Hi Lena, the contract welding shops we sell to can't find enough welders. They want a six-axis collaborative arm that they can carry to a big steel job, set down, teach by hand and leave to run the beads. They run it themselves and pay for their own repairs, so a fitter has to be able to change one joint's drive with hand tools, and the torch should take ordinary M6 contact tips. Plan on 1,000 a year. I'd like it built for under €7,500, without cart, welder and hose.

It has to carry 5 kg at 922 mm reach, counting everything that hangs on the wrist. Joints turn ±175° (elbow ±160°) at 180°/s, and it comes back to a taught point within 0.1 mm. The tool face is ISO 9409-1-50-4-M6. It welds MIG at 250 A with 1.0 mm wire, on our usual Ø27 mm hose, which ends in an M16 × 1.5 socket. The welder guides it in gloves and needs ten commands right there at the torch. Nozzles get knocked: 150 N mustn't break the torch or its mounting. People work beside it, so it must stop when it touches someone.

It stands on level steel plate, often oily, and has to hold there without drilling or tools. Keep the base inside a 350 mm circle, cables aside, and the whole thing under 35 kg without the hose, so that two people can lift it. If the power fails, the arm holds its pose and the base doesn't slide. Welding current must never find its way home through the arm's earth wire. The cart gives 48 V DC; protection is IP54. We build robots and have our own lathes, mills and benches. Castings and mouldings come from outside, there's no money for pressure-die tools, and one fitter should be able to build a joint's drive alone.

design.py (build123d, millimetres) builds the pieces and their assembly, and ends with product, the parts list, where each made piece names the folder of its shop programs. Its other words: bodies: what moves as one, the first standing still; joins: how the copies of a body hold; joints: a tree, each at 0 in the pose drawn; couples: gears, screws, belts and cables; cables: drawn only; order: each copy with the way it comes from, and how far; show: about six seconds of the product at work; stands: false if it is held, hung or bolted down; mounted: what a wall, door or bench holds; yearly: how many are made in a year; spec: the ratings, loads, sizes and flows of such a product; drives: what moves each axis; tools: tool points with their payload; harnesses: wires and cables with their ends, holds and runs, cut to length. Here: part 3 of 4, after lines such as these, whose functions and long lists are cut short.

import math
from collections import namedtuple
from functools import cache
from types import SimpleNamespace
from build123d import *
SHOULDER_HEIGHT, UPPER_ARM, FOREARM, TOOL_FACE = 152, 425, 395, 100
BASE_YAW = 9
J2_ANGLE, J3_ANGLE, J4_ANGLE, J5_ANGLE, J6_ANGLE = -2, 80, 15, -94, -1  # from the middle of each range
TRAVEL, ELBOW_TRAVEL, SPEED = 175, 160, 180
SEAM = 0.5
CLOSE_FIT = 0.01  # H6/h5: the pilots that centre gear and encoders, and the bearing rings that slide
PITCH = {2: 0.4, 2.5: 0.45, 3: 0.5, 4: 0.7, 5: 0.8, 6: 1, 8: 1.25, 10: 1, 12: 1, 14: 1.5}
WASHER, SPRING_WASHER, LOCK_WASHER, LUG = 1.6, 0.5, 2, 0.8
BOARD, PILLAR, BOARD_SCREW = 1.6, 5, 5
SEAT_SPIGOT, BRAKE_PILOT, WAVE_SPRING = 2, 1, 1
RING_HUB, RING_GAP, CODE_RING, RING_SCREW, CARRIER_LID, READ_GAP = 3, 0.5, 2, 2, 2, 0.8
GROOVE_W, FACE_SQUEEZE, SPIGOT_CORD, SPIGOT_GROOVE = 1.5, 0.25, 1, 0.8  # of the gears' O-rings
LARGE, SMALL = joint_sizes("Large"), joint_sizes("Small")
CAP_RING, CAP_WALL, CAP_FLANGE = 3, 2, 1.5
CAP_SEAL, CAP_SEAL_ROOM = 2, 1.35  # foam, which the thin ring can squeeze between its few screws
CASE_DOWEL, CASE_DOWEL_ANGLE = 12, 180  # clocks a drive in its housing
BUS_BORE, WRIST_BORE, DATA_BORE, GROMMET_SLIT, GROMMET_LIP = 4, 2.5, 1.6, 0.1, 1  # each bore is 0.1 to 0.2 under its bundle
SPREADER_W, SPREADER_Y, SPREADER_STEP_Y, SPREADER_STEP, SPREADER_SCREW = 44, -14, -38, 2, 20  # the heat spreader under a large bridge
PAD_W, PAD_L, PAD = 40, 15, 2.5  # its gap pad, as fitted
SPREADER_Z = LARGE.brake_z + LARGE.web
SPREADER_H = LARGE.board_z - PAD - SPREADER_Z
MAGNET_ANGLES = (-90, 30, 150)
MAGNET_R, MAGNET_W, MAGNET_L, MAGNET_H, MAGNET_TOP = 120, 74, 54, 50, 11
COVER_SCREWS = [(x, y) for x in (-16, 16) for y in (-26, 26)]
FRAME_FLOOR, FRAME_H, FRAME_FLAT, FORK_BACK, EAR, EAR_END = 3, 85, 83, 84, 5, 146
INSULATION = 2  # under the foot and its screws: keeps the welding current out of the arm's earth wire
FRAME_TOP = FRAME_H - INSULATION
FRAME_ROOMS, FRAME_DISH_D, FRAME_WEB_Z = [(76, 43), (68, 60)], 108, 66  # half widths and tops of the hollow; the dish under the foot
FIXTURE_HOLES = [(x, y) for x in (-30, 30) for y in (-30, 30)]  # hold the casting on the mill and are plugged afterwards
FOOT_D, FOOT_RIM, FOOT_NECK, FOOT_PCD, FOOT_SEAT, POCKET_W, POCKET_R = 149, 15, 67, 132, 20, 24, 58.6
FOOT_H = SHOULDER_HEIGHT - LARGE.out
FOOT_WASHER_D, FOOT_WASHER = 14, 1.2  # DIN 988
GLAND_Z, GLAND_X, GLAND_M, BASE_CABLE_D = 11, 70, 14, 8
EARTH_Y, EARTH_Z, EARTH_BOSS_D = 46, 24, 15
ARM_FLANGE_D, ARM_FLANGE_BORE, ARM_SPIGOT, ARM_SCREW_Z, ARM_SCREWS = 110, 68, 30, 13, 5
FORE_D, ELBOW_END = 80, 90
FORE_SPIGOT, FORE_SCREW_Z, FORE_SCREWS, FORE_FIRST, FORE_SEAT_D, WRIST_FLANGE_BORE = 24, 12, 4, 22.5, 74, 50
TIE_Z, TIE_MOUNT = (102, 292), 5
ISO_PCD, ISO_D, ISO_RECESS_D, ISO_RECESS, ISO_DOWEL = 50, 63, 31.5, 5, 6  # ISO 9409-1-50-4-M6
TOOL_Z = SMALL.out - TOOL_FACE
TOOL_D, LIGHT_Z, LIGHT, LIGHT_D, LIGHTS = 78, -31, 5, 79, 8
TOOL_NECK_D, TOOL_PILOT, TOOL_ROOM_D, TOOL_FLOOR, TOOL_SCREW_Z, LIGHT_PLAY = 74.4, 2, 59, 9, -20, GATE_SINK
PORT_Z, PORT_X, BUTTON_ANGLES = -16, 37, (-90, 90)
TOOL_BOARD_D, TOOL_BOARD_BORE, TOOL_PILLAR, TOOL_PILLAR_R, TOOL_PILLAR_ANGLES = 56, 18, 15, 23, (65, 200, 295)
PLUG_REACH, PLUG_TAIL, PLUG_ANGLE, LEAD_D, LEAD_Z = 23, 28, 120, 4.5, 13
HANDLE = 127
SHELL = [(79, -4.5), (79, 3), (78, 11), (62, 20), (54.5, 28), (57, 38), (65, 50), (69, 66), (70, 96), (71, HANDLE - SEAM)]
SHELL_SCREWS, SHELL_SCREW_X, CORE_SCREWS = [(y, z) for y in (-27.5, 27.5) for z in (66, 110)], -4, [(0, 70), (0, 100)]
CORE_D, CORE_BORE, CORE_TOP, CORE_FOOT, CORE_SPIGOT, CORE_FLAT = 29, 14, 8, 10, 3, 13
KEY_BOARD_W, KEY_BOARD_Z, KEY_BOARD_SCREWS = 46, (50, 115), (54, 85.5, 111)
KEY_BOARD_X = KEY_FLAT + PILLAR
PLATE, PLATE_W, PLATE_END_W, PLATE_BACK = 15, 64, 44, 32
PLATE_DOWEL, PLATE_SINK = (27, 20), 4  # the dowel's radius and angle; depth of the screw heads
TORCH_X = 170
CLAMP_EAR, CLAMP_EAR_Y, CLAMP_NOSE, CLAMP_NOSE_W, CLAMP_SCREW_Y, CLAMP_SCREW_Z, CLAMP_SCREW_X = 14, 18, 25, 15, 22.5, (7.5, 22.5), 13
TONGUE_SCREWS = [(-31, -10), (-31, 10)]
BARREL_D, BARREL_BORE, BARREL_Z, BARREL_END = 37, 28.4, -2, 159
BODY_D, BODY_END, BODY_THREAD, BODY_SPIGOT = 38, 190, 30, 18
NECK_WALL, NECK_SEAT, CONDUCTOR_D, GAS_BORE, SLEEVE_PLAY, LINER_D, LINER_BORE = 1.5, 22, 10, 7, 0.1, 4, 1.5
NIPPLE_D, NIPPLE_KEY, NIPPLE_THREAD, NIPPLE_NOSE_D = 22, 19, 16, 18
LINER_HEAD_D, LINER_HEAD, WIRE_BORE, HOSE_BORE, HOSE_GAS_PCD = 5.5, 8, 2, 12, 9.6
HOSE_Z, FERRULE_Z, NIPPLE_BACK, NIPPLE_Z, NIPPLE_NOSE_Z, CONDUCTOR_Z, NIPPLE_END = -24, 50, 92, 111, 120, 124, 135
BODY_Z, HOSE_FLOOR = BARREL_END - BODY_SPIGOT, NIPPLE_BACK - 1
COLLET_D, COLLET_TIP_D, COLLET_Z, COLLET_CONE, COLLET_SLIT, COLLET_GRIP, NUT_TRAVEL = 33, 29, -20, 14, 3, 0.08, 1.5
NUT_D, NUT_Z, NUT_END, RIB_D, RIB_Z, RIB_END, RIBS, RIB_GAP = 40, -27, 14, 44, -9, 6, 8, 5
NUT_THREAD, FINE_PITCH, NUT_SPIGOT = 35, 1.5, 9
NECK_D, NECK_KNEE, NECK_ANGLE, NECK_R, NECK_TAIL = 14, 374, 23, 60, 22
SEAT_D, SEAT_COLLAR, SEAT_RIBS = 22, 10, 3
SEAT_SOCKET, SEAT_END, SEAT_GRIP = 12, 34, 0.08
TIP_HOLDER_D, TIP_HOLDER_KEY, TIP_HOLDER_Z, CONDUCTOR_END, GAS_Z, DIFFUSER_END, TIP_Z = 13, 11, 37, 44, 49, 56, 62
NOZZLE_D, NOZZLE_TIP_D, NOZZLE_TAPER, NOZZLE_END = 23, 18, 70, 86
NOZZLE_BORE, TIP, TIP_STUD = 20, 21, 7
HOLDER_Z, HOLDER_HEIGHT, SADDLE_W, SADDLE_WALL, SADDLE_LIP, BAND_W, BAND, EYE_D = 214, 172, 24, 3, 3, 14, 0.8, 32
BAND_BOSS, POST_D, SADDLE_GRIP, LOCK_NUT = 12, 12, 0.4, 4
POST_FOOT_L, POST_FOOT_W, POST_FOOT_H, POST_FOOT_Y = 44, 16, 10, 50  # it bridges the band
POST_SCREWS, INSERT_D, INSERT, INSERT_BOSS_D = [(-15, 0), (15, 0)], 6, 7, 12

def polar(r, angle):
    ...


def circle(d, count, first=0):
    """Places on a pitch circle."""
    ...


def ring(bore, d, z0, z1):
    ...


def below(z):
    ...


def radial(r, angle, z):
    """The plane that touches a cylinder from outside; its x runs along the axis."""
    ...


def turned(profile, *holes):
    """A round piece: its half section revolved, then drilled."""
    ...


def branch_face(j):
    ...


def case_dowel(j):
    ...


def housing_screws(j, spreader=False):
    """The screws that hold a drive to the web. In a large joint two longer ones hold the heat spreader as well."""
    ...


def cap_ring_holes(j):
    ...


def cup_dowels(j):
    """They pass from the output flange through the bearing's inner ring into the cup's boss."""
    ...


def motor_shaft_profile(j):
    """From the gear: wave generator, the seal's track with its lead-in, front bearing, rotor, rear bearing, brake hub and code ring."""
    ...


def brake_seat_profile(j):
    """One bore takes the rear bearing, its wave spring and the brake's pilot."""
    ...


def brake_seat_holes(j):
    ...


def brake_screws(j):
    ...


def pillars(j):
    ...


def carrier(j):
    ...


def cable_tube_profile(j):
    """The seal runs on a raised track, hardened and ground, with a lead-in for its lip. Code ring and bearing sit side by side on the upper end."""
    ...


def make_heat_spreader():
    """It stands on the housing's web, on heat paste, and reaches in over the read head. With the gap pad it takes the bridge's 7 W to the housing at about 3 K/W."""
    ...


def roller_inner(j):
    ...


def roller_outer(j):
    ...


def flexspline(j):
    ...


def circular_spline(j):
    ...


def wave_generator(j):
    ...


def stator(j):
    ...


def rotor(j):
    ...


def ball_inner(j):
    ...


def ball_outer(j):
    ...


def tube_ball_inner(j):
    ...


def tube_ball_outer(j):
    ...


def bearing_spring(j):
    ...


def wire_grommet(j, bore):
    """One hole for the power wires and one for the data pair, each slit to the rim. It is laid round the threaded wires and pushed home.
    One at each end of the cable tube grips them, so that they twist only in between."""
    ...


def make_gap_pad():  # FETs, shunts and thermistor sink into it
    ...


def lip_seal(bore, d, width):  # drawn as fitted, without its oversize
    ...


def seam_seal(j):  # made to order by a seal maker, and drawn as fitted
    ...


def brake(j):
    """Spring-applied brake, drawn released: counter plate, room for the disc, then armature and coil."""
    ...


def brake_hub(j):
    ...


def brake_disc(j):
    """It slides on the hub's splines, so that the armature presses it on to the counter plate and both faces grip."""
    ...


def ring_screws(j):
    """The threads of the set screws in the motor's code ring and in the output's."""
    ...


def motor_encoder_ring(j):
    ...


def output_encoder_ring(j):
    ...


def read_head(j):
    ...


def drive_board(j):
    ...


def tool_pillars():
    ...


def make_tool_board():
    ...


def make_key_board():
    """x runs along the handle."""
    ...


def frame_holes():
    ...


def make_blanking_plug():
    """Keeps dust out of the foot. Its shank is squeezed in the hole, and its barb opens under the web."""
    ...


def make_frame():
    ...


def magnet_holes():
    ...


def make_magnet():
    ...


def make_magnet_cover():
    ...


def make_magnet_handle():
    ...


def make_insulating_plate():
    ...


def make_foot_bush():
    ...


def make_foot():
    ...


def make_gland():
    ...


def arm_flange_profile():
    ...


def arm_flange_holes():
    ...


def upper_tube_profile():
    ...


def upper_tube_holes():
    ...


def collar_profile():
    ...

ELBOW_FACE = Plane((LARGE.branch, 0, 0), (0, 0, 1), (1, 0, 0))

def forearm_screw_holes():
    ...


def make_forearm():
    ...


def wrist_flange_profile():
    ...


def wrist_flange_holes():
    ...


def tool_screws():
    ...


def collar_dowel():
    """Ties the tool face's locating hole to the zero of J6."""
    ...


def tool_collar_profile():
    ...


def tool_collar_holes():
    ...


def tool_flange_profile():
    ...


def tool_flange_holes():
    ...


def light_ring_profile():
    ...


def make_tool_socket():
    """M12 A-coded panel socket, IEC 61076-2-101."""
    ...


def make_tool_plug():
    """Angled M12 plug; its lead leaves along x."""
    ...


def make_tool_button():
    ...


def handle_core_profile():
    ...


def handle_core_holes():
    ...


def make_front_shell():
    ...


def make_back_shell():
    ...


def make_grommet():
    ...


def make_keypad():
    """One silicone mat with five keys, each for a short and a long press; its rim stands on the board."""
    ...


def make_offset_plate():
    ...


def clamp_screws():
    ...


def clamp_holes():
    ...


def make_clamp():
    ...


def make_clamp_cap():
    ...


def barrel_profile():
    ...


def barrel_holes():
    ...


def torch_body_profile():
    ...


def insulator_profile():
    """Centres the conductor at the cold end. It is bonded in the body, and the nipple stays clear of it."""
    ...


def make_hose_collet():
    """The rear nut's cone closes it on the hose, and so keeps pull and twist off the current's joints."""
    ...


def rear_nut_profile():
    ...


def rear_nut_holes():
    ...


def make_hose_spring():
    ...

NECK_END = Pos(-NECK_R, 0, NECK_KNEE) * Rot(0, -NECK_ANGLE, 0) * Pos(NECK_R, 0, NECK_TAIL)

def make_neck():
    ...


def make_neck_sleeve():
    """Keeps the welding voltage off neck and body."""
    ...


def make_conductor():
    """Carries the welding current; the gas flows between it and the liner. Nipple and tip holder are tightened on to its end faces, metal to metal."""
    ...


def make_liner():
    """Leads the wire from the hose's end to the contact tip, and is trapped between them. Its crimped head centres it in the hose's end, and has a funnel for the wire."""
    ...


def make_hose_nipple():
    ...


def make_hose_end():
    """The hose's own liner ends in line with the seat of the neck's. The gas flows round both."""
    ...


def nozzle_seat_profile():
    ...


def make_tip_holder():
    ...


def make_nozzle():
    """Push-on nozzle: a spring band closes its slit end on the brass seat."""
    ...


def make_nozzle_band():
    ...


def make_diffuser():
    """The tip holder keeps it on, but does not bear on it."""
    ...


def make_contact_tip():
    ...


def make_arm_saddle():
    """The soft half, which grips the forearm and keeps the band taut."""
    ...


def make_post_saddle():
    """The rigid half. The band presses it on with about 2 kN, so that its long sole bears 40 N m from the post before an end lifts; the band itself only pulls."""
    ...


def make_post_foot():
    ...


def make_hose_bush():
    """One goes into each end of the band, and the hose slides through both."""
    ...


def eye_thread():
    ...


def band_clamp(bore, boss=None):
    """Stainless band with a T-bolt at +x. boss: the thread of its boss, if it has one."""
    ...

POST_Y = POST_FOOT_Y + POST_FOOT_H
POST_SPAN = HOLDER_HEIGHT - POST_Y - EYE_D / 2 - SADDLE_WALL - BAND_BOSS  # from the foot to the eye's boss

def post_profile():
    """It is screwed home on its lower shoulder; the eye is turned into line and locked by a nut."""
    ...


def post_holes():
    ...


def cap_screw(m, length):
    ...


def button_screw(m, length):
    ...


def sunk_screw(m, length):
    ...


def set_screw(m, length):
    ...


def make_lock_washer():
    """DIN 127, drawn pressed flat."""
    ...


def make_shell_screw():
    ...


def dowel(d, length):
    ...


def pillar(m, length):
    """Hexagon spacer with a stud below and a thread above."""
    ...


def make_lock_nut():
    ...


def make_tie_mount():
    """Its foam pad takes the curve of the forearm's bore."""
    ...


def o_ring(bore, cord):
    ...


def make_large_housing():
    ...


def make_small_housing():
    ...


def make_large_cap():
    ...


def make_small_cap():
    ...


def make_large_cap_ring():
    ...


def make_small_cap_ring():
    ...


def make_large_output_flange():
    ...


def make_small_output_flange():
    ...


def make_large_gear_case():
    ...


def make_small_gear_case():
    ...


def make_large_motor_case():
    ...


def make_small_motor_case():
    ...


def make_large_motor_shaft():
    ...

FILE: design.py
def make_small_motor_shaft():
    return turned(motor_shaft_profile(SMALL))


def make_large_brake_seat():
    return turned(brake_seat_profile(LARGE), *brake_seat_holes(LARGE))


def make_small_brake_seat():
    return turned(brake_seat_profile(SMALL), *brake_seat_holes(SMALL))


def make_large_carrier():
    return carrier(LARGE)


def make_small_carrier():
    return carrier(SMALL)


def make_large_cable_tube():
    return turned(cable_tube_profile(LARGE))


def make_small_cable_tube():
    return turned(cable_tube_profile(SMALL))


def make_large_drive_board():
    return drive_board(LARGE)


def make_small_drive_board():
    return drive_board(SMALL)


def make_arm_flange():
    return turned(arm_flange_profile(), *arm_flange_holes())


def make_upper_tube():
    return turned(upper_tube_profile(), *upper_tube_holes())


def make_collar():
    return turned(collar_profile())


def make_wrist_flange():
    return turned(wrist_flange_profile(), *wrist_flange_holes())


def make_tool_collar():
    return turned(tool_collar_profile(), *tool_collar_holes())


def make_tool_flange():
    return turned(tool_flange_profile(), *tool_flange_holes())


def make_light_ring():
    return turned(light_ring_profile())


def make_handle_core():
    return turned(handle_core_profile(), *handle_core_holes())


def make_barrel():
    return turned(barrel_profile(), *barrel_holes())


def make_torch_body():
    return turned(torch_body_profile())


def make_rear_nut():
    return turned(rear_nut_profile(), *rear_nut_holes())


def make_nozzle_seat():
    return turned(nozzle_seat_profile())


def make_insulator():
    return turned(insulator_profile())


def make_post():
    return turned(post_profile(), *post_holes())


# ======== Where everything stands

def frame_at(origin, x, z):
    return Plane(origin, x, z).location


BASE = Rot(0, 0, BASE_YAW)
FOOT = BASE * Pos(0, 0, FRAME_H)
WRIST_STEP = SMALL.out + SMALL.branch
UPPER = Pos(0, 0, FRAME_H + SHOULDER_HEIGHT) * Rot(J2_ANGLE, 0, 0)
FORE = UPPER * Pos(0, 0, UPPER_ARM) * Rot(J3_ANGLE, 0, 0)
WRIST_1 = FORE * Pos(0, 0, FOREARM) * Rot(J4_ANGLE, 0, 0)
WRIST_2 = WRIST_1 * Pos(WRIST_STEP, 0, WRIST_STEP) * Rot(0, 0, J5_ANGLE)
TOOL = WRIST_2 * frame_at((TOOL_FACE, 0, 0), (0, 0, 1), (1, 0, 0)) * Rot(0, 0, J6_ANGLE)
TORCH = TOOL * Pos(TORCH_X, 0, 0)
CLAMP = TORCH * Pos(0, 0, HANDLE)
NOSE = TORCH * NECK_END * Pos(0, 0, -SEAT_SOCKET)
SADDLE = FORE * Pos(0, 0, HOLDER_Z)
POST_FOOT = SADDLE * radial(POST_FOOT_Y, 90, 0).location
EYE = SADDLE * Pos(0, HOLDER_HEIGHT, 0) * Rot(180, 0, 0)
SOCKET = TOOL * radial(PORT_X, 0, PORT_Z).location
PLUG = SOCKET * Rot(0, 0, PLUG_ANGLE)
BUTTONS = [TOOL * radial(PORT_X, angle, PORT_Z).location for angle in BUTTON_ANGLES]
GROMMET = TOOL * radial(SHELL[0][0] / 2, -90, LEAD_Z).location
GLAND = FOOT * radial(GLAND_X, 0, GLAND_Z).location
TOOL_BOARD = TOOL * below(-TOOL_FLOOR - TOOL_PILLAR).location
KEY_BOARD = TOOL * radial(KEY_BOARD_X, 0, 0).location
MAGNETS = [BASE * Rot(0, 0, angle) * Pos(MAGNET_R, 0, 0) for angle in MAGNET_ANGLES]

SIZES = [LARGE] * 3 + [SMALL] * 3
HOUSINGS = [Pos(0, 0, FRAME_H + FOOT_H),
            UPPER * frame_at((LARGE.branch, 0, 0), (0, 0, 1), (1, 0, 0)),
            UPPER * frame_at((LARGE.branch, 0, UPPER_ARM), (0, 0, -1), (1, 0, 0)),
            FORE * frame_at((SMALL.out, 0, FOREARM), (0, 0, -1), (-1, 0, 0)),
            WRIST_1 * frame_at((WRIST_STEP, 0, SMALL.out), (-1, 0, 0), (0, 0, -1)),
            WRIST_2 * frame_at((SMALL.out, 0, 0), (0, 0, -1), (-1, 0, 0))]
BRANCHES = [place * branch_face(j).location for j, place in zip(SIZES, HOUSINGS)]
OUTPUTS = [FOOT * Pos(0, 0, FOOT_H), BRANCHES[0], FORE * ELBOW_FACE.location, BRANCHES[4], BRANCHES[5], TOOL * below(TOOL_Z).location]


def spread(frames, piece, places=((0, 0),), z=0, down=False):
    """Copies of a piece at the same places in several frames."""
    return [frame * Pos(x, y, z) * Rot(180 * down, 0, 0) * piece for frame in frames for x, y in places]


def housed(j, *how, **more):
    """Copies in the three housings of one size."""
    return spread([place for size, place in zip(SIZES, HOUSINGS) if size is j], *how, **more)


def driven(j, *how, **more):
    """Copies that turn with the three outputs of one size."""
    return spread([place for size, place in zip(SIZES, OUTPUTS) if size is j], *how, **more)


def gear_seal_seats(j):
    return [place * Pos(0, 0, z) for size, place in zip(SIZES, HOUSINGS) if size is j for z in j.gear_seal_z]


def seats(frame, groups, sunk=0):
    """Where the screws of some groups of holes sit."""
    return [frame * holes.face.location * Pos(x, y, -sunk) for holes in groups for x, y in holes.places]


UPPER_TUBE = BRANCHES[1] * Pos(0, 0, LARGE.flange)
MAGNET_SEATS = seats(BASE, frame_holes()[2:])
UPPER_SEATS = seats(UPPER_TUBE, upper_tube_holes(), 0.2)
FORE_SEATS = seats(FORE, forearm_screw_holes(), 0.2)
RING_SEATS = [[frame * holes.face.offset(RING_SCREW + 0.2 - holes.depth - CLOSE_FIT / 2).location for frame, holes in zip(frames, ring_screws(j))] for j, *frames in zip(SIZES, HOUSINGS, OUTPUTS)]

if __name__ == "__main__":
    L, S = LARGE, SMALL
    assembly = Compound(children=[
        BASE * make_frame(),  # Frame-1

        *spread([BASE], make_blanking_plug(), FIXTURE_HOLES, FRAME_WEB_Z),  # Blanking plug
        *spread(MAGNETS, make_magnet()),  # Magnet
        *spread(MAGNETS, make_magnet_cover()),  # Magnet cover
        *spread(MAGNETS, sunk_screw(4, 16), COVER_SCREWS, MAGNET_H + MAGNET_TOP - 0.2),  # Magnet cover screw
        *spread(MAGNETS, make_magnet_handle()),  # Magnet handle
        *spread(MAGNET_SEATS, cap_screw(6, 12)),  # Magnet screw
        BASE * Pos(0, 0, FRAME_TOP) * make_insulating_plate(),  # Insulating plate-1
        FOOT * make_foot(),  # Foot-1
        *spread([FOOT], dowel(8, 20), circle(FOOT_PCD, 2, 90), -INSULATION - frame_holes()[1].depth),  # Foot dowel
        *spread([FOOT], make_foot_bush(), circle(FOOT_PCD, 4, 45), FOOT_SEAT),  # Foot bush
        *spread([FOOT], turned(ring(8.1, FOOT_WASHER_D, 0, FOOT_WASHER)), circle(FOOT_PCD, 4, 45), FOOT_SEAT + INSULATION),  # Foot washer
        *spread([FOOT], cap_screw(8, 40), circle(FOOT_PCD, 4, 45), FOOT_SEAT + INSULATION + FOOT_WASHER),  # Foot screw
        GLAND * make_gland(),  # Gland-1
        FOOT * Pos(0, EARTH_Y, EARTH_Z - LUG - SPRING_WASHER) * turned(ring(4.3, 9, 0, SPRING_WASHER)),  # Earth washer-1
        FOOT * Pos(0, EARTH_Y, EARTH_Z - LUG - SPRING_WASHER) * Rot(180, 0, 0) * cap_screw(4, 8),  # Earth screw-1
        *housed(L, make_large_housing()),  # Large housing
        *housed(L, seam_seal(L)),  # Large seam seal
        *driven(L, make_large_output_flange()),  # Large output flange
        *driven(L, o_ring(L.flange_seal_bore, SPIGOT_CORD), z=L.flange_seal_z),  # Large flange seal
        *driven(L, cap_screw(L.m, L.flange_screw), circle(L.flange_pcd, L.flange_screws, L.flange_first), L.flange),  # Large flange screw
        *driven(L, dowel(L.dowel_d, L.dowel), [polar(L.flange_pcd / 2, L.dowel_angle)], -L.dowel / 2),  # Large dowel
        *driven(L, roller_inner(L)),  # Large output bearing inner
        *housed(L, roller_outer(L)),  # Large output bearing outer
        *driven(L, flexspline(L)),  # Large flexspline
        *driven(L, cap_screw(L.cup_m, L.cup_screw), circle(L.cup_pcd, L.screws), L.cup_screw_z, down=True),  # Large cup screw
        *driven(L, dowel(L.dowel_d, L.cup_dowel), cup_dowels(L), L.roller_z - L.dowel_d),  # Large cup dowel
        *housed(L, circular_spline(L)),  # Large circular spline
        *housed(L, wave_generator(L)),  # Large wave generator
        *housed(L, make_large_gear_case()),  # Large gear case
        *spread(gear_seal_seats(L), o_ring(L.gear_seal_bore, L.gear_cord)),  # Large gear seal
        *housed(L, cap_screw(L.m, L.gear_screw), circle(L.gear_pcd, L.gear_screws), L.gear_screw_z, down=True),  # Large gear screw
        *housed(L, make_large_motor_case()),  # Large motor case
        *housed(L, dowel(L.dowel_d, CASE_DOWEL), case_dowel(L), L.seat_z - CASE_DOWEL / 2),  # Large case dowel
        *housed(L, stator(L)),  # Large stator
        *housed(L, rotor(L)),  # Large rotor
        *housed(L, make_large_motor_shaft()),  # Large motor shaft
        *housed(L, ball_inner(L), z=L.front_ball_z),  # Large front bearing inner
        *housed(L, ball_outer(L), z=L.front_ball_z),  # Large front bearing outer
        *housed(L, ball_inner(L), z=L.rear_ball_z),  # Large rear bearing inner
        *housed(L, ball_outer(L), z=L.rear_ball_z),  # Large rear bearing outer
        *housed(L, bearing_spring(L), z=L.spring_z),  # Large bearing spring
        *housed(L, lip_seal(L.track_d, L.seal_d, L.seal), z=L.gear_top),  # Large shaft seal
        *housed(L, lip_seal(L.tube_d, L.hub_d, L.seal), z=L.tube_seal_z),  # Large tube seal
        *housed(L, make_large_brake_seat()),  # Large brake seat
        *housed(L, cap_screw(L.small_m, L.seat_screw), circle(L.case_pcd, 2, L.seat_angle), L.brake_z),  # Large seat screw
        HOUSINGS[0] * brake(L),  # Base brake-1
        HOUSINGS[0] * brake_disc(L),  # Base brake disc-1
        HOUSINGS[0] * brake_hub(L),  # Base brake hub-1
        *spread(HOUSINGS[1:3], brake(L)),  # Large brake
        *spread(HOUSINGS[1:3], brake_disc(L)),  # Large brake disc
        *spread(HOUSINGS[1:3], brake_hub(L)),  # Large brake hub
        *housed(L, make_large_carrier()),  # Large carrier
        *housed(L, cap_screw(L.small_m, L.brake_screw), brake_screws(L), L.brake_screw_z),  # Large brake screw
        *driven(L, make_large_cable_tube()),  # Large cable tube
        *driven(L, tube_ball_inner(L), z=L.tube_ball_z),  # Large tube bearing inner
        *housed(L, tube_ball_outer(L), z=L.tube_ball_z),  # Large tube bearing outer
        *spread(HOUSINGS[:2], wire_grommet(L, BUS_BORE), z=-L.pilot),  # Large flange grommet
        *spread(HOUSINGS[:2], wire_grommet(L, BUS_BORE), z=L.board_z),  # Large board grommet
        *spread(HOUSINGS[2:3], wire_grommet(L, WRIST_BORE), z=-L.pilot),  # Elbow flange grommet
        *spread(HOUSINGS[2:3], wire_grommet(L, WRIST_BORE), z=L.board_z),  # Elbow board grommet
        *housed(L, motor_encoder_ring(L)),  # Large motor encoder ring
        *driven(L, output_encoder_ring(L)),  # Large output encoder ring
        *spread([motor for motor, _ in RING_SEATS[:3]], set_screw(RING_SCREW, RING_SCREW)),  # Large motor ring screw
        *spread([output for _, output in RING_SEATS[:3]], set_screw(RING_SCREW, RING_SCREW)),  # Large output ring screw
        *housed(L, read_head(L)),  # Large read head
        *housed(L, pillar(L.small_m, L.pillar), pillars(L), L.head_z + BOARD),  # Large pillar
        *housed(L, cap_screw(L.m, L.housing_screw), housing_screws(L), L.brake_z + L.web),  # Large housing screw
        *housed(L, make_heat_spreader(), z=SPREADER_Z),  # Heat spreader
        *housed(L, cap_screw(L.m, SPREADER_SCREW), housing_screws(L, True), SPREADER_Z + SPREADER_SCREW - L.housing_screw),  # Spreader screw
        *housed(L, make_gap_pad(), z=SPREADER_Z + SPREADER_H),  # Gap pad
        *housed(L, make_large_drive_board(), z=L.board_z),  # Large drive board
        *housed(L, button_screw(L.small_m, BOARD_SCREW), pillars(L), L.board_z + BOARD),  # Large board screw
        *housed(L, o_ring(L.cap_seal_d, CAP_SEAL), z=L.length - CAP_FLANGE - CAP_SEAL_ROOM / 2),  # Large cap seal
        *housed(L, make_large_cap(), z=L.length),  # Large cap
        *housed(L, make_large_cap_ring(), z=L.length),  # Large cap ring
        *housed(L, button_screw(L.cap_m, L.cap_screw), cap_ring_holes(L).places, L.length + CAP_RING - cap_ring_holes(L).head[1]),  # Large cap screw
        *housed(S, make_small_housing()),  # Small housing
        *housed(S, seam_seal(S)),  # Small seam seal
        *driven(S, make_small_output_flange()),  # Small output flange
        *driven(S, o_ring(S.flange_seal_bore, SPIGOT_CORD), z=S.flange_seal_z),  # Small flange seal
        *driven(S, cap_screw(S.m, S.flange_screw), circle(S.flange_pcd, S.flange_screws, S.flange_first), S.flange),  # Small flange screw
        *driven(S, dowel(S.dowel_d, S.dowel), [polar(S.flange_pcd / 2, S.dowel_angle)], -S.dowel / 2),  # Small dowel
        *driven(S, roller_inner(S)),  # Small output bearing inner
        *housed(S, roller_outer(S)),  # Small output bearing outer
        *driven(S, flexspline(S)),  # Small flexspline
        *driven(S, cap_screw(S.cup_m, S.cup_screw), circle(S.cup_pcd, S.screws), S.cup_screw_z, down=True),  # Small cup screw
        *driven(S, dowel(S.dowel_d, S.cup_dowel), cup_dowels(S), S.roller_z - S.dowel_d),  # Small cup dowel
        *housed(S, circular_spline(S)),  # Small circular spline
        *housed(S, wave_generator(S)),  # Small wave generator
        *housed(S, make_small_gear_case()),  # Small gear case
        *spread(gear_seal_seats(S), o_ring(S.gear_seal_bore, S.gear_cord)),  # Small gear seal
        *housed(S, cap_screw(S.m, S.gear_screw), circle(S.gear_pcd, S.gear_screws), S.gear_screw_z, down=True),  # Small gear screw
        *housed(S, make_small_motor_case()),  # Small motor case
        *housed(S, dowel(S.dowel_d, CASE_DOWEL), case_dowel(S), S.seat_z - CASE_DOWEL / 2),  # Small case dowel
        *housed(S, stator(S)),  # Small stator
        *housed(S, rotor(S)),  # Small rotor
        *housed(S, make_small_motor_shaft()),  # Small motor shaft
        *housed(S, ball_inner(S), z=S.front_ball_z),  # Small front bearing inner
        *housed(S, ball_outer(S), z=S.front_ball_z),  # Small front bearing outer
        *housed(S, ball_inner(S), z=S.rear_ball_z),  # Small rear bearing inner
        *housed(S, ball_outer(S), z=S.rear_ball_z),  # Small rear bearing outer
        *housed(S, bearing_spring(S), z=S.spring_z),  # Small bearing spring
        *housed(S, lip_seal(S.track_d, S.seal_d, S.seal), z=S.gear_top),  # Small shaft seal
        *housed(S, lip_seal(S.tube_d, S.hub_d, S.seal), z=S.tube_seal_z),  # Small tube seal
        *housed(S, make_small_brake_seat()),  # Small brake seat
        *housed(S, cap_screw(S.small_m, S.seat_screw), circle(S.case_pcd, 2, S.seat_angle), S.brake_z),  # Small seat screw
        *housed(S, brake(S)),  # Small brake
        *housed(S, brake_disc(S)),  # Small brake disc
        *housed(S, brake_hub(S)),  # Small brake hub
        *housed(S, make_small_carrier()),  # Small carrier
        *housed(S, cap_screw(S.small_m, S.brake_screw), brake_screws(S), S.brake_screw_z),  # Small brake screw
        *driven(S, make_small_cable_tube()),  # Small cable tube
        *driven(S, tube_ball_inner(S), z=S.tube_ball_z),  # Small tube bearing inner
        *housed(S, tube_ball_outer(S), z=S.tube_ball_z),  # Small tube bearing outer
        *housed(S, wire_grommet(S, WRIST_BORE), z=-S.pilot),  # Small flange grommet
        *housed(S, wire_grommet(S, WRIST_BORE), z=S.board_z),  # Small board grommet
        *housed(S, motor_encoder_ring(S)),  # Small motor encoder ring
        *driven(S, output_encoder_ring(S)),  # Small output encoder ring
        *spread([motor for motor, _ in RING_SEATS[3:]], set_screw(RING_SCREW, RING_SCREW)),  # Small motor ring screw
        *spread([output for _, output in RING_SEATS[3:]], set_screw(RING_SCREW, RING_SCREW)),  # Small output ring screw
        *housed(S, read_head(S)),  # Small read head
        *housed(S, pillar(S.small_m, S.pillar), pillars(S), S.head_z + BOARD),  # Small pillar
        *housed(S, cap_screw(S.m, S.housing_screw), housing_screws(S), S.brake_z + S.web),  # Small housing screw
        *housed(S, make_small_drive_board(), z=S.board_z),  # Small drive board
        *housed(S, button_screw(S.small_m, BOARD_SCREW), pillars(S), S.board_z + BOARD),  # Small board screw
        *housed(S, o_ring(S.cap_seal_d, CAP_SEAL), z=S.length - CAP_FLANGE - CAP_SEAL_ROOM / 2),  # Small cap seal
        *housed(S, make_small_cap(), z=S.length),  # Small cap
        *housed(S, make_small_cap_ring(), z=S.length),  # Small cap ring
        *housed(S, button_screw(S.cap_m, S.cap_screw), cap_ring_holes(S).places, S.length + CAP_RING - cap_ring_holes(S).head[1]),  # Small cap screw
        *spread(BRANCHES[1:3], make_arm_flange()),  # Arm flange
        *spread(BRANCHES[1:3], cap_screw(L.m, L.flange_screw), circle(L.flange_pcd, L.flange_screws, L.flange_first), L.flange),  # Arm flange screw
        *spread(BRANCHES[1:3], dowel(L.dowel_d, L.dowel), [polar(L.flange_pcd / 2, L.dowel_angle)], -L.dowel / 2),  # Arm flange dowel
        UPPER_TUBE * make_upper_tube(),  # Upper tube-1
        *spread(UPPER_SEATS, sunk_screw(4, 10)),  # Upper tube screw
        *spread(BRANCHES[1:3], make_collar()),  # Collar
        FORE * make_forearm(),  # Forearm-1
        *spread([FORE * Pos(0, 0, z) for z in TIE_Z], make_tie_mount()),  # Tie mount
        *spread(FORE_SEATS, sunk_screw(3, 10)),  # Forearm screw
        BRANCHES[3] * make_wrist_flange(),  # Wrist flange-1
        *spread(BRANCHES[3:4], cap_screw(S.m, 30), circle(S.flange_pcd, S.flange_screws, S.flange_first), FORE_SPIGOT),  # Wrist flange screw
        *spread(BRANCHES[3:4], dowel(S.dowel_d, S.dowel), [polar(S.flange_pcd / 2, S.dowel_angle)], -S.dowel / 2),  # Wrist flange dowel
        TOOL * make_tool_collar(),  # Tool collar-1
        TOOL * Pos(*collar_dowel(), LIGHT_Z - TOOL_PILOT - S.dowel / 2) * dowel(S.dowel_d, S.dowel),  # Collar dowel-1
        TOOL * Pos(0, 0, LIGHT_Z) * make_light_ring(),  # Light ring-1
        TOOL * make_tool_flange(),  # Tool flange-1
        *spread([TOOL], cap_screw(3, 20), tool_screws(), TOOL_SCREW_Z),  # Tool flange screw
        *spread([TOOL_BOARD], pillar(S.small_m, TOOL_PILLAR), tool_pillars(), -TOOL_PILLAR),  # Tool pillar
        TOOL_BOARD * make_tool_board(),  # Tool board-1
        *spread([TOOL_BOARD], button_screw(S.small_m, 6), tool_pillars(), BOARD),  # Tool board screw
        SOCKET * make_tool_socket(),  # Tool socket-1
        PLUG * make_tool_plug(),  # Tool plug-1
        *spread(BUTTONS, make_tool_button()),  # Tool button
        TOOL * Pos(ISO_PCD / 2, 0, -6) * dowel(ISO_DOWEL, 12),  # Tool dowel-1
        TOOL * make_handle_core(),  # Handle core-1
        *spread([TOOL], cap_screw(6, 16), circle(ISO_PCD, 4, 45), CORE_TOP),  # Handle screw
        *spread([KEY_BOARD], pillar(S.small_m, PILLAR), [(z, 0) for z in KEY_BOARD_SCREWS], -PILLAR),  # Key board pillar
        KEY_BOARD * make_key_board(),  # Key board-1
        *spread([KEY_BOARD], button_screw(S.small_m, BOARD_SCREW), [(z, 0) for z in KEY_BOARD_SCREWS], BOARD),  # Key board screw
        TOOL * make_keypad(),  # Keypad-1
        TOOL * make_front_shell(),  # Front shell-1
        TOOL * make_back_shell(),  # Back shell-1
        *spread([TOOL * Plane.YZ.location], make_shell_screw(), SHELL_SCREWS, SHELL_SCREW_X, down=True),  # Shell screw
        *spread([TOOL * Plane.YZ.location], cap_screw(3, 10), CORE_SCREWS, SHELL_SCREW_X - CORE_FLAT, down=True),  # Core screw
        GROMMET * make_grommet(),  # Grommet-1
        TOOL * Pos(0, 0, HANDLE) * make_offset_plate(),  # Offset plate-1
        TOOL * Pos(*polar(*PLATE_DOWEL), HANDLE - L.dowel / 2) * dowel(L.dowel_d, L.dowel),  # Plate dowel-1
        *spread([TOOL], cap_screw(6, 20), circle(ISO_PCD, 4), HANDLE + PLATE - PLATE_SINK),  # Plate screw
        CLAMP * make_clamp(),  # Clamp-1
        *spread([CLAMP], turned(ring(8.4, 16, 0, WASHER)), TONGUE_SCREWS, -WASHER),  # Clamp washer
        *spread([CLAMP], make_lock_washer(), TONGUE_SCREWS, -WASHER - LOCK_WASHER),  # Clamp lock washer
        *spread([CLAMP], cap_screw(8, 30), TONGUE_SCREWS, -WASHER - LOCK_WASHER, down=True),  # Clamp screw
        *spread(seats(CLAMP, clamp_holes()[2:], clamp_holes()[2].depth), dowel(L.dowel_d, L.dowel)),  # Torch pin
        CLAMP * make_clamp_cap(),  # Clamp cap-1
        *spread([CLAMP * Plane.YZ.location], cap_screw(4, 25), clamp_screws(), CLAMP_SCREW_X),  # Clamp cap screw
        TORCH * make_barrel(),  # Barrel-1
        TORCH * make_torch_body(),  # Torch body-1
        TORCH * make_rear_nut(),  # Rear nut-1
        TORCH * make_hose_collet(),  # Hose collet-1
        TORCH * Pos(0, 0, NUT_Z) * make_hose_spring(),  # Hose spring-1
        TORCH * make_neck(),  # Neck-1
        TORCH * make_neck_sleeve(),  # Neck sleeve-1
        TORCH * make_conductor(),  # Conductor-1
        TORCH * make_liner(),  # Liner-1
        TORCH * make_insulator(),  # Insulator-1
        TORCH * make_hose_nipple(),  # Hose nipple-1
        TORCH * make_hose_end(),  # Hose end-1
        NOSE * make_nozzle_seat(),  # Nozzle seat-1
        NOSE * make_tip_holder(),  # Tip holder-1
        NOSE * make_diffuser(),  # Diffuser-1
        NOSE * make_contact_tip(),  # Contact tip-1
        NOSE * make_nozzle(),  # Nozzle-1
        NOSE * make_nozzle_band(),  # Nozzle band-1
        SADDLE * Rot(0, 0, 180) * make_arm_saddle(),  # Arm saddle-1
        SADDLE * make_post_saddle(),  # Post saddle-1
        *spread([POST_FOOT], turned(ring(5, INSERT_D, -INSERT, 0)), POST_SCREWS),  # Saddle insert
        SADDLE * band_clamp(FORE_D),  # Arm band-1
        POST_FOOT * make_post_foot(),  # Post foot-1
        *spread([POST_FOOT], cap_screw(5, 16), POST_SCREWS, POST_FOOT_H),  # Post foot screw
        SADDLE * radial(POST_Y, 90, 0).location * make_post(),  # Post-1
        SADDLE * radial(POST_Y + POST_SPAN - LOCK_NUT, 90, 0).location * make_lock_nut(),  # Lock nut-1
        EYE * band_clamp(EYE_D, eye_thread()),  # Hose band-1
        *spread([EYE, EYE * Rot(180, 0, 0)], make_hose_bush()),  # Hose bush
    ])


# ======== The product

def at(frame, *point):
    return [round(v, 3) for v in (frame * Pos(*(point or (0, 0, 0)))).position]


def way(frame, *direction):
    return [round(v, 6) for v in (frame * Pos(*(direction or (0, 0, 1)))).position - frame.position]


def copies(name, count, first=1):
    return [f"{name}-{first + k}" for k in range(count)]


def in_joint(k):
    """The kinds that differ from joint to joint, or come more than once: (piece, count)."""
    j, large = SIZES[k], SIZES[k] is LARGE
    counts = {"flange screw": j.flange_screws, "cup screw": j.screws, "cup dowel": 2, "gear screw": j.gear_screws, "gear seal": 3, "housing screw": len(housing_screws(j)),
              "seat screw": 2, "brake screw": 3, "pillar": 3, "board screw": 3, "cap screw": j.cap_screws}
    return {**{kind: (f"{j.name} {kind}", count) for kind, count in counts.items()},
            **{kind: (f"{j.name if k else 'Base'} {kind}", 1) for kind in ("brake", "brake disc", "brake hub")},
            **{kind: (f"{'Elbow' if k == 2 else j.name} {kind}", 1) for kind in ("flange grommet", "board grommet")},
            "heat spreader": ("Heat spreader", large), "spreader screw": ("Spreader screw", 2 * large), "gap pad": ("Gap pad", large)}


def of(k, *kinds):
    """The copies of some kinds of piece in joint k, counted from 0."""
    found = []
    for kind in kinds:
        *before, (name, count) = [in_joint(n).get(kind, (f"{SIZES[n].name} {kind}", 1)) for n in range(k + 1)]
        found += copies(name, count, 1 + sum(used for other, used in before if other == name))
    return found


def thread(male, d, pitch, z0, z1, x=0, y=0):
    return {"male": male, "d": d, "pitch": pitch, "from": [x, y, z0], "to": [x, y, z1]}


def tapped(groups):
    return [{"male": False, "d": h.d, "pitch": PITCH[h.d], "from": at(h.face.location, x, y, 0), "to": at(h.face.location, x, y, -h.depth)} for h in groups for x, y in h.places]


WHITE, ORANGE, BLUE, ALUMINIUM = "#f3f0ea paint", "#f04a14 plastic", "#5b78d8 plastic", "aluminium 6061-T6"
pieces = {}


def made(name, material, finish, **more):
    pieces[name] = {"folder": name.lower().replace(" ", "_"), "material": material, "finish": finish, **more}


def bought(name, what, finish=None, material=None, grams=None, **more):
    pieces[name] = {key: value for key, value in {"bought": what, "finish": finish, "material": material, "grams": grams, **more}.items() if value}


def bought_pillar(name, m, length):
    bought(name, f"hexagon spacer M{m} x {length}, male-female", "brass", "brass", threads=[thread(True, m, PITCH[m], 0, -5), thread(False, m, PITCH[m], length, length - min(length - 1, 6))])


# The castings are heat-treated to T6 before they are machined; their processes leave that step out
for j in (LARGE, SMALL):
    n, size = j.name, lambda large, small: large if j is LARGE else small
    made(f"{n} housing", "aluminium A356", WHITE)
    made(f"{n} cap", "PC-ABS", "#f3f0ea plastic")
    made(f"{n} cap ring", "PC-ABS", ORANGE)
    made(f"{n} output flange", "aluminium 7075-T6", "aluminium")
    for kind in ("gear case", "motor case", "brake seat", "carrier"):
        made(f"{n} {kind}", ALUMINIUM, "aluminium")
    for kind in ("motor shaft", "cable tube"):  # from quenched and tempered stock
        made(f"{n} {kind}", "alloy steel 42CrMo4", "steel")
    made(f"{n} drive board", "FR4", "green plastic")
    gear = f"strain wave reducer set, size {j.gear}, high-torque cup type with dowel holes, {j.ratio}:1"
    bought(f"{n} flexspline", gear, "steel", "steel", size(85, 20), threads=[thread(False, j.cup_m, PITCH[j.cup_m], j.cup_z, j.cup_z + j.boss, x, y) for x, y in circle(j.cup_pcd, j.screws)])
    bought(f"{n} circular spline", gear, "steel", "steel", size(180, 40))
    bought(f"{n} wave generator", gear, "steel", "steel", size(165, 30))
    roller = f"crossed roller bearing {j.roller_bore} x {j.roller_d} x {j.roller} with bolt and dowel holes, sealed"  # the type sold for this gear size, with its bore made to order
    bought(f"{n} output bearing inner", roller, "steel", "steel", size(265, 68))
    bought(f"{n} output bearing outer", roller, "steel", "steel", size(300, 150))
    motor = f"frameless servo motor {j.stator_d} x {j.stack}, 48 V, " + size("3600 rpm, 1.5 N m at 12.7 A, 1.7 N m peak at 14 A, with a 10k thermistor", "3000 rpm, 0.2 N m at 1.6 A, 0.45 N m peak")
    bought(f"{n} stator", motor, "copper", "steel", size(640, 105))
    bought(f"{n} rotor", motor, "blackened steel", "steel", size(163, 28))
    for side in ("front", "rear"):
        for part in ("inner", "outer"):
            bought(f"{n} {side} bearing {part}", f"BEARING {j.ball}")
    for part in ("inner", "outer"):
        bought(f"{n} tube bearing {part}", f"thin ball bearing {j.tube_ball}, {j.tube_end_d} x {j.tube_ball_d} x {j.tube_ball_w}", "steel", "steel", size(2, 0.7))
    bought(f"{n} bearing spring", f"wave washer for a {j.ball_d} mm bearing, 2.5 free, {j.preload} N at {WAVE_SPRING} mm", "blackened steel", "spring steel", size(1, 0.4))
    for place, bore in size({n: BUS_BORE, "Elbow": WRIST_BORE}, {n: WRIST_BORE}).items():
        for end in ("flange", "board"):
            bought(f"{place} {end} grommet", f"slit two-hole strain-relief grommet {bore} and {DATA_BORE} x {j.board_bore} x {BOARD}", "black rubber", "silicone")
    bought(f"{n} gear seal", f"ORING {j.gear_seal_bore}x{j.gear_cord}")
    bought(f"{n} flange seal", f"ORING {j.flange_seal_bore}x{SPIGOT_CORD}")
    bought(f"{n} shaft seal", f"lip seal {j.journal_d} x {j.seal_d} x {j.seal}", "black rubber", "rubber NBR")
    bought(f"{n} tube seal", f"lip seal {j.tube_d} x {j.hub_d} x {j.seal}", "black rubber", "rubber NBR")
    bought(f"{n} seam seal", f"PTFE-faced lip seal {j.flange_d} x {j.seam_seal_d} x {j.seam_seal_z - SEAM:g}", "black rubber", "rubber NBR")
    for place, torque in size({"Base": 0.4, n: 1.5}, {n: 0.3}).items():  # J1 bears no weight, and has weaker springs
        holding = f"spring-applied brake with splined hub and floating disc, 48 V, {j.brake_watts} W, {torque} N m"
        bought(f"{place} brake", holding, "blackened steel", "steel", size(230, 75))
        bought(f"{place} brake disc", holding, "steel", "steel", size(20, 8))
        bought(f"{place} brake hub", holding, "steel", "steel", size(12, 6))
    bought(f"{n} motor encoder ring", f"magnetic code ring for the motor on a set-screw hub, bore {j.tail_d}", "blackened steel", "steel", size(35, 14), threads=tapped(ring_screws(j)[:1]))
    bought(f"{n} output encoder ring", f"absolute magnetic code ring on a set-screw hub, bore {j.tube_end_d}", "blackened steel", "steel", size(14, 6), threads=tapped(ring_screws(j)[1:]))
    for code in ("motor", "output"):
        bought(f"{n} {code} ring screw", f"ISO4026 M{RING_SCREW}x{RING_SCREW}")
    bought(f"{n} read head", f"dual encoder read head {j.brake_d} mm, 17 and 19 bit, 3.3 V", "blue plastic", "FR4", size(12, 6))
    bought_pillar(f"{n} pillar", j.small_m, j.pillar)
    bought(f"{n} cap seal", f"closed-cell EPDM foam cord ring {j.cap_seal_d} x {CAP_SEAL}", "black rubber", "foam")
    for kind, length in (("dowel", j.dowel), ("cup dowel", j.cup_dowel), ("case dowel", CASE_DOWEL)):
        bought(f"{n} {kind}", f"ISO2338 {j.dowel_d}x{length}")
    # The drive's screws are of class 12.9; the cup screws are tightened to 15 and 4.5 N m
    for kind, m, length in (("flange", j.m, j.flange_screw), ("cup", j.cup_m, j.cup_screw), ("gear", j.m, j.gear_screw), ("housing", j.m, j.housing_screw), ("seat", j.small_m, j.seat_screw), ("brake", j.small_m, j.brake_screw)):
        bought(f"{n} {kind} screw", f"ISO4762 M{m}x{length}")
    bought(f"{n} board screw", f"ISO7380 M{j.small_m}x{BOARD_SCREW}")
    bought(f"{n} cap screw", f"ISO7380 M{j.cap_m}x{j.cap_screw}", "stainless steel")

made("Heat spreader", ALUMINIUM, "aluminium")
made("Frame", "aluminium A356", "black paint")
made("Insulating plate", "phenolic laminate", "black plastic")
made("Foot", "aluminium A356", WHITE)
made("Arm flange", ALUMINIUM, "aluminium")
made("Upper tube", ALUMINIUM, WHITE)
made("Collar", "TPE", "#a9a7a8 plastic")
made("Forearm", "aluminium A356", WHITE)
made("Wrist flange", ALUMINIUM, "aluminium")
made("Tool collar", ALUMINIUM, "aluminium")
made("Tool flange", ALUMINIUM, "aluminium")
made("Light ring", "PC", "white plastic")
made("Tool board", "FR4", "green plastic")
made("Key board", "FR4", "green plastic")
made("Handle core", ALUMINIUM, "aluminium")
made("Front shell", "PC-ABS", "black plastic")
made("Back shell", "PC-ABS", "black plastic")
made("Keypad", "silicone", "#f3e6dc plastic")
for name in ("Offset plate", "Clamp", "Clamp cap"):
    made(name, ALUMINIUM, "#1b1b1e paint")
made("Barrel", "phenolic laminate", "black plastic", threads=[thread(True, NUT_THREAD, FINE_PITCH, BARREL_Z, NUT_END + NUT_TRAVEL - 3), thread(False, BODY_THREAD, FINE_PITCH, BARREL_END, BODY_Z - 2)])
made("Rear nut", "acetal (POM)", "black plastic", threads=[thread(False, NUT_THREAD, FINE_PITCH, NUT_END, BARREL_Z - NUT_TRAVEL)])
made("Hose collet", "acetal (POM)", "black plastic")
made("Torch body", "brass C360", "brass", threads=[thread(True, BODY_THREAD, FINE_PITCH, BODY_Z, BARREL_END - 3)])
made("Hose spring", "spring steel", "blackened steel", flexible=True)
made("Hose nipple", "copper", "copper", threads=[thread(True, NIPPLE_THREAD, FINE_PITCH, NIPPLE_BACK, NIPPLE_Z - 3)])
made("Tip holder", "brass C360", "brass")
made("Insulator", "phenolic laminate", "black plastic")
made("Arm saddle", "TPU", BLUE)
made("Post saddle", "PA6-GF30", BLUE)
made("Post foot", ALUMINIUM, "aluminium")
made("Hose bush", "PA6", BLUE)
made("Post", "stainless steel 303", "stainless steel")  # cold-drawn

magnet = f"switchable magnet {MAGNET_W} x {MAGNET_L}, 2700 N, with T-handle and detent"
bought("Magnet", magnet, "nickel", "steel", 1100, threads=tapped(magnet_holes()))
bought("Magnet cover", magnet, "#ffd20a paint", "aluminium", 100)
bought("Magnet handle", magnet, "aluminium", "steel", 450)
bought("Gap pad", f"soft insulating thermal gap pad {PAD_W} x {PAD_L} x 3, 3 W/(m K), self-adhesive on one side", "grey rubber", "silicone", 5)
bought("Foot dowel", "zirconia dowel pin 8 x 20", "white", "ceramic", 6)
bought("Foot bush", "flanged insulating sleeve for M8, glass-epoxy", "black plastic", "FR4")
bought("Foot washer", f"hardened support washer DIN 988, 8 x {FOOT_WASHER_D} x {FOOT_WASHER}", "blackened steel", "spring steel")
bought("Gland", f"EMC cable gland M{GLAND_M} x {PITCH[GLAND_M]} for {BASE_CABLE_D} mm cable, with a contact spring for the screen", "blackened steel", "brass", threads=[thread(True, GLAND_M, PITCH[GLAND_M], 0, -7)])
bought("Blanking plug", "push-in rubber plug for a 6.6 mm hole", "black rubber", "rubber EPDM")
bought("Tool socket", "M12 panel socket, 8 pins, A-coded, with leads", "nickel", "brass", 14, threads=[thread(True, 12, PITCH[12], 0, -8), thread(False, 12, PITCH[12], 6, 1)])
bought("Tool plug", "M12 angled plug, 8 pins, screened", "black plastic", "TPU", 16, threads=[thread(True, 12, PITCH[12], 6, 1)])
bought("Tool button", "flush push button 12 mm, 24 V, with leads", "blackened steel", "stainless steel", 8, threads=[thread(True, 12, PITCH[12], 0, -8)])
bought_pillar("Tool pillar", SMALL.small_m, TOOL_PILLAR)
bought_pillar("Key board pillar", SMALL.small_m, PILLAR)
bought("Grommet", f"strain-relief grommet for {LEAD_D} mm cable", "black rubber", "rubber EPDM")
bought("Tie mount", "self-adhesive cable tie mount 19 x 12", "white plastic", "PA6")
bought("Diffuser", "ceramic gas diffuser", "white", "ceramic", 5)

bought("Contact tip", f"contact tip M6 x {TIP + TIP_STUD} for 1.0 mm wire, 250 A", "copper", "copper", threads=[thread(True, 6, PITCH[6], TIP_Z, TIP_Z - TIP_STUD)])
swan_neck = f"air-cooled swan neck, {NECK_ANGLE} degrees, 250 A"  # its tubes are swaged together over the insulation and bent as one
bought("Neck", swan_neck, "brass", "brass")
bought("Nozzle seat", swan_neck, "brass", "brass")
bought("Neck sleeve", swan_neck, "white plastic", "PTFE")
bought("Conductor", swan_neck, "copper", "copper", threads=[
    thread(True, CONDUCTOR_D, PITCH[CONDUCTOR_D], CONDUCTOR_Z, NIPPLE_END + 2),
    {"male": True, "d": CONDUCTOR_D, "pitch": PITCH[CONDUCTOR_D], "from": at(NECK_END, 0, 0, CONDUCTOR_END - SEAT_SOCKET), "to": at(NECK_END, 0, 0, TIP_HOLDER_Z - 2 - SEAT_SOCKET)}])
nozzle = f"conical push-on gas nozzle {NOZZLE_BORE} x {NOZZLE_END - SEAT_COLLAR}, slit, with spring clip"
bought("Nozzle", nozzle, "copper", "copper")
bought("Nozzle band", nozzle, "blackened steel", "spring steel", flexible=True)
bought("Clamp lock washer", "spring lock washer DIN 127 for M8", "blackened steel", "spring steel")
bought("Liner", f"coiled steel neck liner {LINER_BORE} x {LINER_D} with a crimped {LINER_HEAD_D} mm inlet head", "steel", "spring steel", 22, flexible=True)
bought("Hose end", f"crimped end of the welding hose, M{NIPPLE_THREAD} x {FINE_PITCH}, 250 A", "brass", "brass", 200, threads=[thread(False, NIPPLE_THREAD, FINE_PITCH, NIPPLE_Z, HOSE_FLOOR)])
bought("Arm band", f"T-bolt band clamp {FORE_D + 2 * SADDLE_WALL} mm", "stainless steel", "stainless steel", flexible=True)
bought("Hose band", f"T-bolt band clamp {EYE_D + 2 * SADDLE_WALL} mm with M8 boss", "stainless steel", "stainless steel", threads=tapped([eye_thread()]))
for name, what in {"Magnet screw": "ISO4762 M6x12", "Earth screw": "ISO4762 M4x8", "Arm flange screw": "ISO4762 M4x12", "Arm flange dowel": "ISO2338 4x10",
                   "Upper tube screw": "ISO10642 M4x10", "Wrist flange screw": "ISO4762 M3x30", "Wrist flange dowel": "ISO2338 3x8", "Tool flange screw": "ISO4762 M3x20",
                   "Tool board screw": "ISO7380 M2.5x6", "Tool dowel": "ISO2338 6x12", "Handle screw": "ISO4762 M6x16", "Key board screw": "ISO7380 M2.5x5", "Shell screw": "TAPPING 2.9x13",
                   "Core screw": "ISO4762 M3x10", "Plate dowel": "ISO2338 4x10", "Collar dowel": "ISO2338 3x8", "Torch pin": "ISO2338 4x10", "Lock nut": "ISO4035 M8", "Earth washer": "DIN137 M4",
                   "Spreader screw": f"ISO4762 M{LARGE.m}x{SPREADER_SCREW}", "Saddle insert": f"INSERT M5x{INSERT}", "Post foot screw": "ISO4762 M5x16"}.items():
    bought(name, what)
for name, what in {"Foot screw": "ISO4762 M8x40", "Plate screw": "ISO4762 M6x20", "Clamp washer": "ISO7089 M8", "Clamp screw": "ISO4762 M8x30", "Clamp cap screw": "ISO4762 M4x25"}.items():
    bought(name, what, "blackened steel")
bought("Magnet cover screw", "ISO10642 M4x16", "stainless steel")
bought("Forearm screw", "ISO10642 M3x10", WHITE)

# ---- What moves as one. The housings of J1 and J2 turn on their outputs; the others drive the next link.
LINKS = ["base", "shoulder", "upper arm", "forearm", "wrist 1", "wrist 2", "tool"]
FIXED = ("housing", "seam seal", "output bearing outer", "circular spline", "gear case", "gear screw", "motor case", "stator", "front bearing outer", "rear bearing outer", "shaft seal", "brake seat",
         "seat screw", "brake", "carrier", "brake screw", "read head", "pillar", "housing screw", "drive board", "board screw", "cap seal", "cap", "cap ring", "cap screw",
         "case dowel", "bearing spring", "tube bearing outer", "board grommet", "gear seal", "heat spreader", "spreader screw", "gap pad")
SLOW = ("output flange", "flange screw", "dowel", "output bearing inner", "flexspline", "cup screw", "cup dowel", "cable tube", "tube bearing inner", "flange seal", "flange grommet", "output encoder ring", "output ring screw")
FAST = ("motor shaft", "rotor", "wave generator", "tube seal", "front bearing inner", "rear bearing inner", "brake hub", "brake disc", "motor encoder ring", "motor ring screw")
bodies = {name: [] for name in LINKS}
bodies["base"] += ["Frame-1", "Foot-1"]
bodies["upper arm"] += [*copies("Arm flange", 2), *copies("Arm flange screw", 2 * LARGE.flange_screws), *copies("Arm flange dowel", 2), "Upper tube-1", *copies("Upper tube screw", 2 * ARM_SCREWS), *copies("Collar", 2)]
bodies["forearm"] += ["Forearm-1", *copies("Tie mount", 2), *copies("Forearm screw", FORE_SCREWS), "Wrist flange-1", *copies("Wrist flange screw", SMALL.flange_screws), "Wrist flange dowel-1",
                      "Arm saddle-1", "Post saddle-1", *copies("Saddle insert", 2), "Arm band-1", "Post foot-1", *copies("Post foot screw", 2), "Post-1", "Lock nut-1", "Hose band-1", *copies("Hose bush", 2)]
bodies["tool"] += [f"{name}-1" for name in ("Tool collar", "Collar dowel", "Light ring", "Tool flange", "Tool board", "Tool socket", "Tool plug", "Tool dowel", "Handle core", "Key board", "Keypad", "Front shell", "Back shell", "Grommet",
                                            "Offset plate", "Plate dowel", "Clamp", "Clamp cap", "Torch pin", "Barrel", "Torch body", "Rear nut", "Hose collet", "Hose spring", "Hose end", "Hose nipple",
                                            "Neck", "Neck sleeve", "Conductor", "Liner", "Nozzle seat", "Tip holder", "Insulator", "Diffuser", "Contact tip", "Nozzle", "Nozzle band")]
for name, count in {"Tool flange screw": LIGHTS, "Tool pillar": 3, "Tool board screw": 3, "Tool button": 2, "Handle screw": 4, "Key board pillar": 3, "Key board screw": 3, "Shell screw": 4, "Core screw": 2, "Plate screw": 4,
                    "Clamp washer": 2, "Clamp lock washer": 2, "Clamp screw": 2, "Clamp cap screw": 4}.items():
    bodies["tool"] += copies(name, count)

AXES = [(0, 0, 1), way(UPPER, 1, 0, 0), way(FORE, 1, 0, 0), way(WRIST_1, 1, 0, 0), way(WRIST_1), way(TOOL)]
ANGLES = [-BASE_YAW, J2_ANGLE, J3_ANGLE, J4_ANGLE, J5_ANGLE, J6_ANGLE]
# The ranges are the controller's. Inside them it also keeps arm and torch off the floor, the frame and each other.
# On the magnets it holds J1 to 67 N m, two thirds of the 101 N m that they bear on oily plate. J1's brake keeps to that without power too: 0.4 N m x 120 / 0.75 = 64 N m.
joints, couples, drives = [], [], []
joins = [*[[pin, "Frame-1", "press"] for pin in copies("Foot dowel", 2) + copies("Blanking plug", 4)], ["Arm flange dowel-1", "Large housing-2", "press"], ["Arm flange dowel-2", "Large housing-3", "press"],
         ["Wrist flange dowel-1", "Small housing-1", "press"], ["Tool dowel-1", "Handle core-1", "press"], ["Plate dowel-1", "Handle core-1", "press"],
         ["Collar dowel-1", "Tool collar-1", "press"], ["Torch pin-1", "Clamp-1", "press"],
         *[[flange, "Upper tube-1", "glue"] for flange in copies("Arm flange", 2)], ["Wrist flange-1", "Forearm-1", "glue"],
         *[[mount, "Forearm-1", "glue"] for mount in copies("Tie mount", 2)], *[[*of(k, "gap pad", "heat spreader"), "glue"] for k in range(3)],
         ["Light ring-1", "Tool flange-1", "glue"],  # bedded in clear silicone, which shuts the light holes
         ["Front shell-1", "Grommet-1", "clamp"], ["Clamp-1", "Barrel-1", "clamp"], ["Clamp cap-1", "Barrel-1", "clamp"],
         ["Neck-1", "Torch body-1", "solder"],  # soft solder, which leaves the tube hard where it bears most
         ["Insulator-1", "Torch body-1", "glue"], ["Hose collet-1", "Hose end-1", "clamp"], ["Nozzle-1", "Nozzle seat-1", "clamp"], ["Hose spring-1", "Rear nut-1", "press"],
         *[[insert, "Post saddle-1", "press"] for insert in copies("Saddle insert", 2)],  # knurled, and pressed in hot
         ["Arm saddle-1", "Forearm-1", "clamp"], *[[half, "Arm band-1", "clamp"] for half in ("Arm saddle-1", "Post saddle-1")], *[[half, "Hose band-1", "clamp"] for half in copies("Hose bush", 2)]]
MOUNTS = ["Foot-1", "Large housing-1", "Forearm-1", "Small housing-2", "Small housing-3", "Tool collar-1"]  # what each output flange is screwed to
for k, j in enumerate(SIZES):
    name, travel = f"J{k + 1}", ELBOW_TRAVEL if k == 2 else TRAVEL
    fixed, slow = (LINKS[k + 1], LINKS[k]) if k < 2 else (LINKS[k], LINKS[k + 1])
    bodies[fixed] += of(k, *FIXED)
    bodies[slow] += of(k, *SLOW)
    bodies[f"{name} rotor"] = of(k, *FAST)
    joints += [{"name": name, "type": "hinge", "on": LINKS[k], "moves": LINKS[k + 1], "at": at(HOUSINGS[k], 0, 0, j.roller_z + j.roller / 2), "axis": AXES[k], "range": [-travel - ANGLES[k], travel - ANGLES[k]]},
               {"name": f"{name} rotor", "type": "hinge", "on": fixed, "moves": f"{name} rotor", "at": at(HOUSINGS[k], 0, 0, j.stack_z), "axis": AXES[k]}]
    couples.append({"follows": f"{name} rotor", "drive": name, "ratio": j.ratio if k < 2 else -j.ratio, "between": of(k, "wave generator", "flexspline"), "unit": True})
    drives.append({"joint": name, "by": of(k, "stator", "rotor"), "rated": j.rated, "peak": j.peak, "speed": SPEED, "brake": True})
    joins += [[*of(k, a, b), how] for a, b, how in (
        ("stator", "motor case", "glue"), ("rotor", "motor shaft", "glue"), ("wave generator", "motor shaft", "press"), ("brake hub", "motor shaft", "press"),
        ("front bearing inner", "motor shaft", "press"), ("rear bearing inner", "motor shaft", "press"), ("tube bearing outer", "carrier", "press"), ("shaft seal", "motor case", "press"),
        ("tube seal", "wave generator", "press"), ("seam seal", "housing", "press"), ("cable tube", "output flange", "press"), ("case dowel", "motor case", "press"))]
    joins += [[*of(k, "dowel"), MOUNTS[k], "press"], *[[pin, *of(k, "output bearing inner"), "press"] for pin in of(k, "cup dowel")]]
for k, place in enumerate(MAGNETS, 1):
    bodies[f"magnet {k}"] = [f"Magnet handle-{k}"]
    joints.append({"name": f"magnet {k}", "type": "hinge", "on": "base", "moves": f"magnet {k}", "at": at(place, 0, 0, MAGNET_H), "axis": [0, 0, 1], "range": [0, 180], "holds_by": [f"Magnet-{k}", f"Magnet handle-{k}"]})


# ---- Order of assembly. Each screw that goes into metal, but for the earth screw, gets threadlocker, which also seals the through holes
# The liquid cracks PC-ABS, so the cap screws and the handle's core screws come with a dry nylon patch instead

def put(what, frame, direction=1, travel=40, **more):
    """A step along the frame's z (1 or -1), or along any direction in it."""
    direction = (0, 0, direction) if isinstance(direction, int) else direction
    return {"put": [what] if isinstance(what, str) else what, "from": way(frame, *direction), "travel": travel, **more}


def bench_group(k, first, *stack):
    """Pieces of joint k that are put on the first along its axis: (the side that they come from, their kinds)."""
    return {"group": f"J{k + 1} {first}", "steps": [{"put": of(k, first)}, *stacked(k, *stack)]}


def stacked(k, *stack):
    return [put(f"@J{k + 1} {kinds[0][1:]}" if kinds[0][0] == "@" else of(k, *kinds), HOUSINGS[k], side, SIZES[k].length) for side, *kinds in stack]


def drive_steps(k):
    """Each bearing is pressed by its tight ring on the bench. So are the cup dowels: the output bearing lies by its inner ring on an anvil, whose two blind holes set their height.
    Then the drive is stacked on its motor case: motor from behind, gear from the front, brake and encoders from behind.
    The wave generator is pressed on by its hub, with the motor shaft's tail on an anvil, so that no bearing takes the force.
    Grease holds the O-rings while the gear is stacked, and the cup's boss is bedded on the bearing's inner ring in anaerobic flange sealant.
    The gear screws are tightened with the motor turning slowly, and a dial gauge on the cup proves that it meshes evenly."""
    rings = [step for code, seat in zip(("motor", "output"), RING_SEATS[k]) for step in (*stacked(k, (1, f"{code} encoder ring")), put(of(k, f"{code} ring screw"), seat))]
    case_seal, spline_seal, bearing_seal = [put(seal, HOUSINGS[k], -1, SIZES[k].length) for seal in of(k, "gear seal")]
    return [bench_group(k, "motor shaft", (1, "rotor"), (-1, "front bearing inner", "front bearing outer"), (1, "rear bearing inner", "rear bearing outer"), (1, "brake hub")),
            bench_group(k, "output flange", (1, "flange seal"), (1, "cable tube")), bench_group(k, "carrier", (-1, "tube bearing inner", "tube bearing outer")),
            {"group": f"J{k + 1} output bearing", "steps": [{"put": of(k, "output bearing inner", "output bearing outer")}, *stacked(k, (-1, "cup dowel"))]},
            {"put": of(k, "motor case")},
            *stacked(k, (1, "case dowel"), (1, "stator"), (1, "@motor shaft"), (1, "brake seat"), (1, "seat screw"), (-1, "shaft seal"), (-1, "wave generator"), (-1, "tube seal")),
            case_seal, *stacked(k, (-1, "circular spline"), (-1, "flexspline")), spline_seal, *stacked(k, (-1, "gear case")), bearing_seal,
            *stacked(k, (-1, "@output bearing"), (-1, "gear screw"), (-1, "@output flange"), (-1, "cup screw"), (1, "bearing spring"), (1, "brake", "brake disc")),
            *rings, *stacked(k, (1, "@carrier"), (1, "brake screw"), (1, "read head"), (1, "pillar"))]


def from_cap(k, *kinds):
    return [put(of(k, kind), HOUSINGS[k], 1, SIZES[k].length + 10) for kind in kinds if of(k, kind)]


def flange_grommet_step(k):
    """The leads have just been threaded through the cable tube, with both of its ends in the open."""
    return put(of(k, "flange grommet"), HOUSINGS[k], -1, 20)
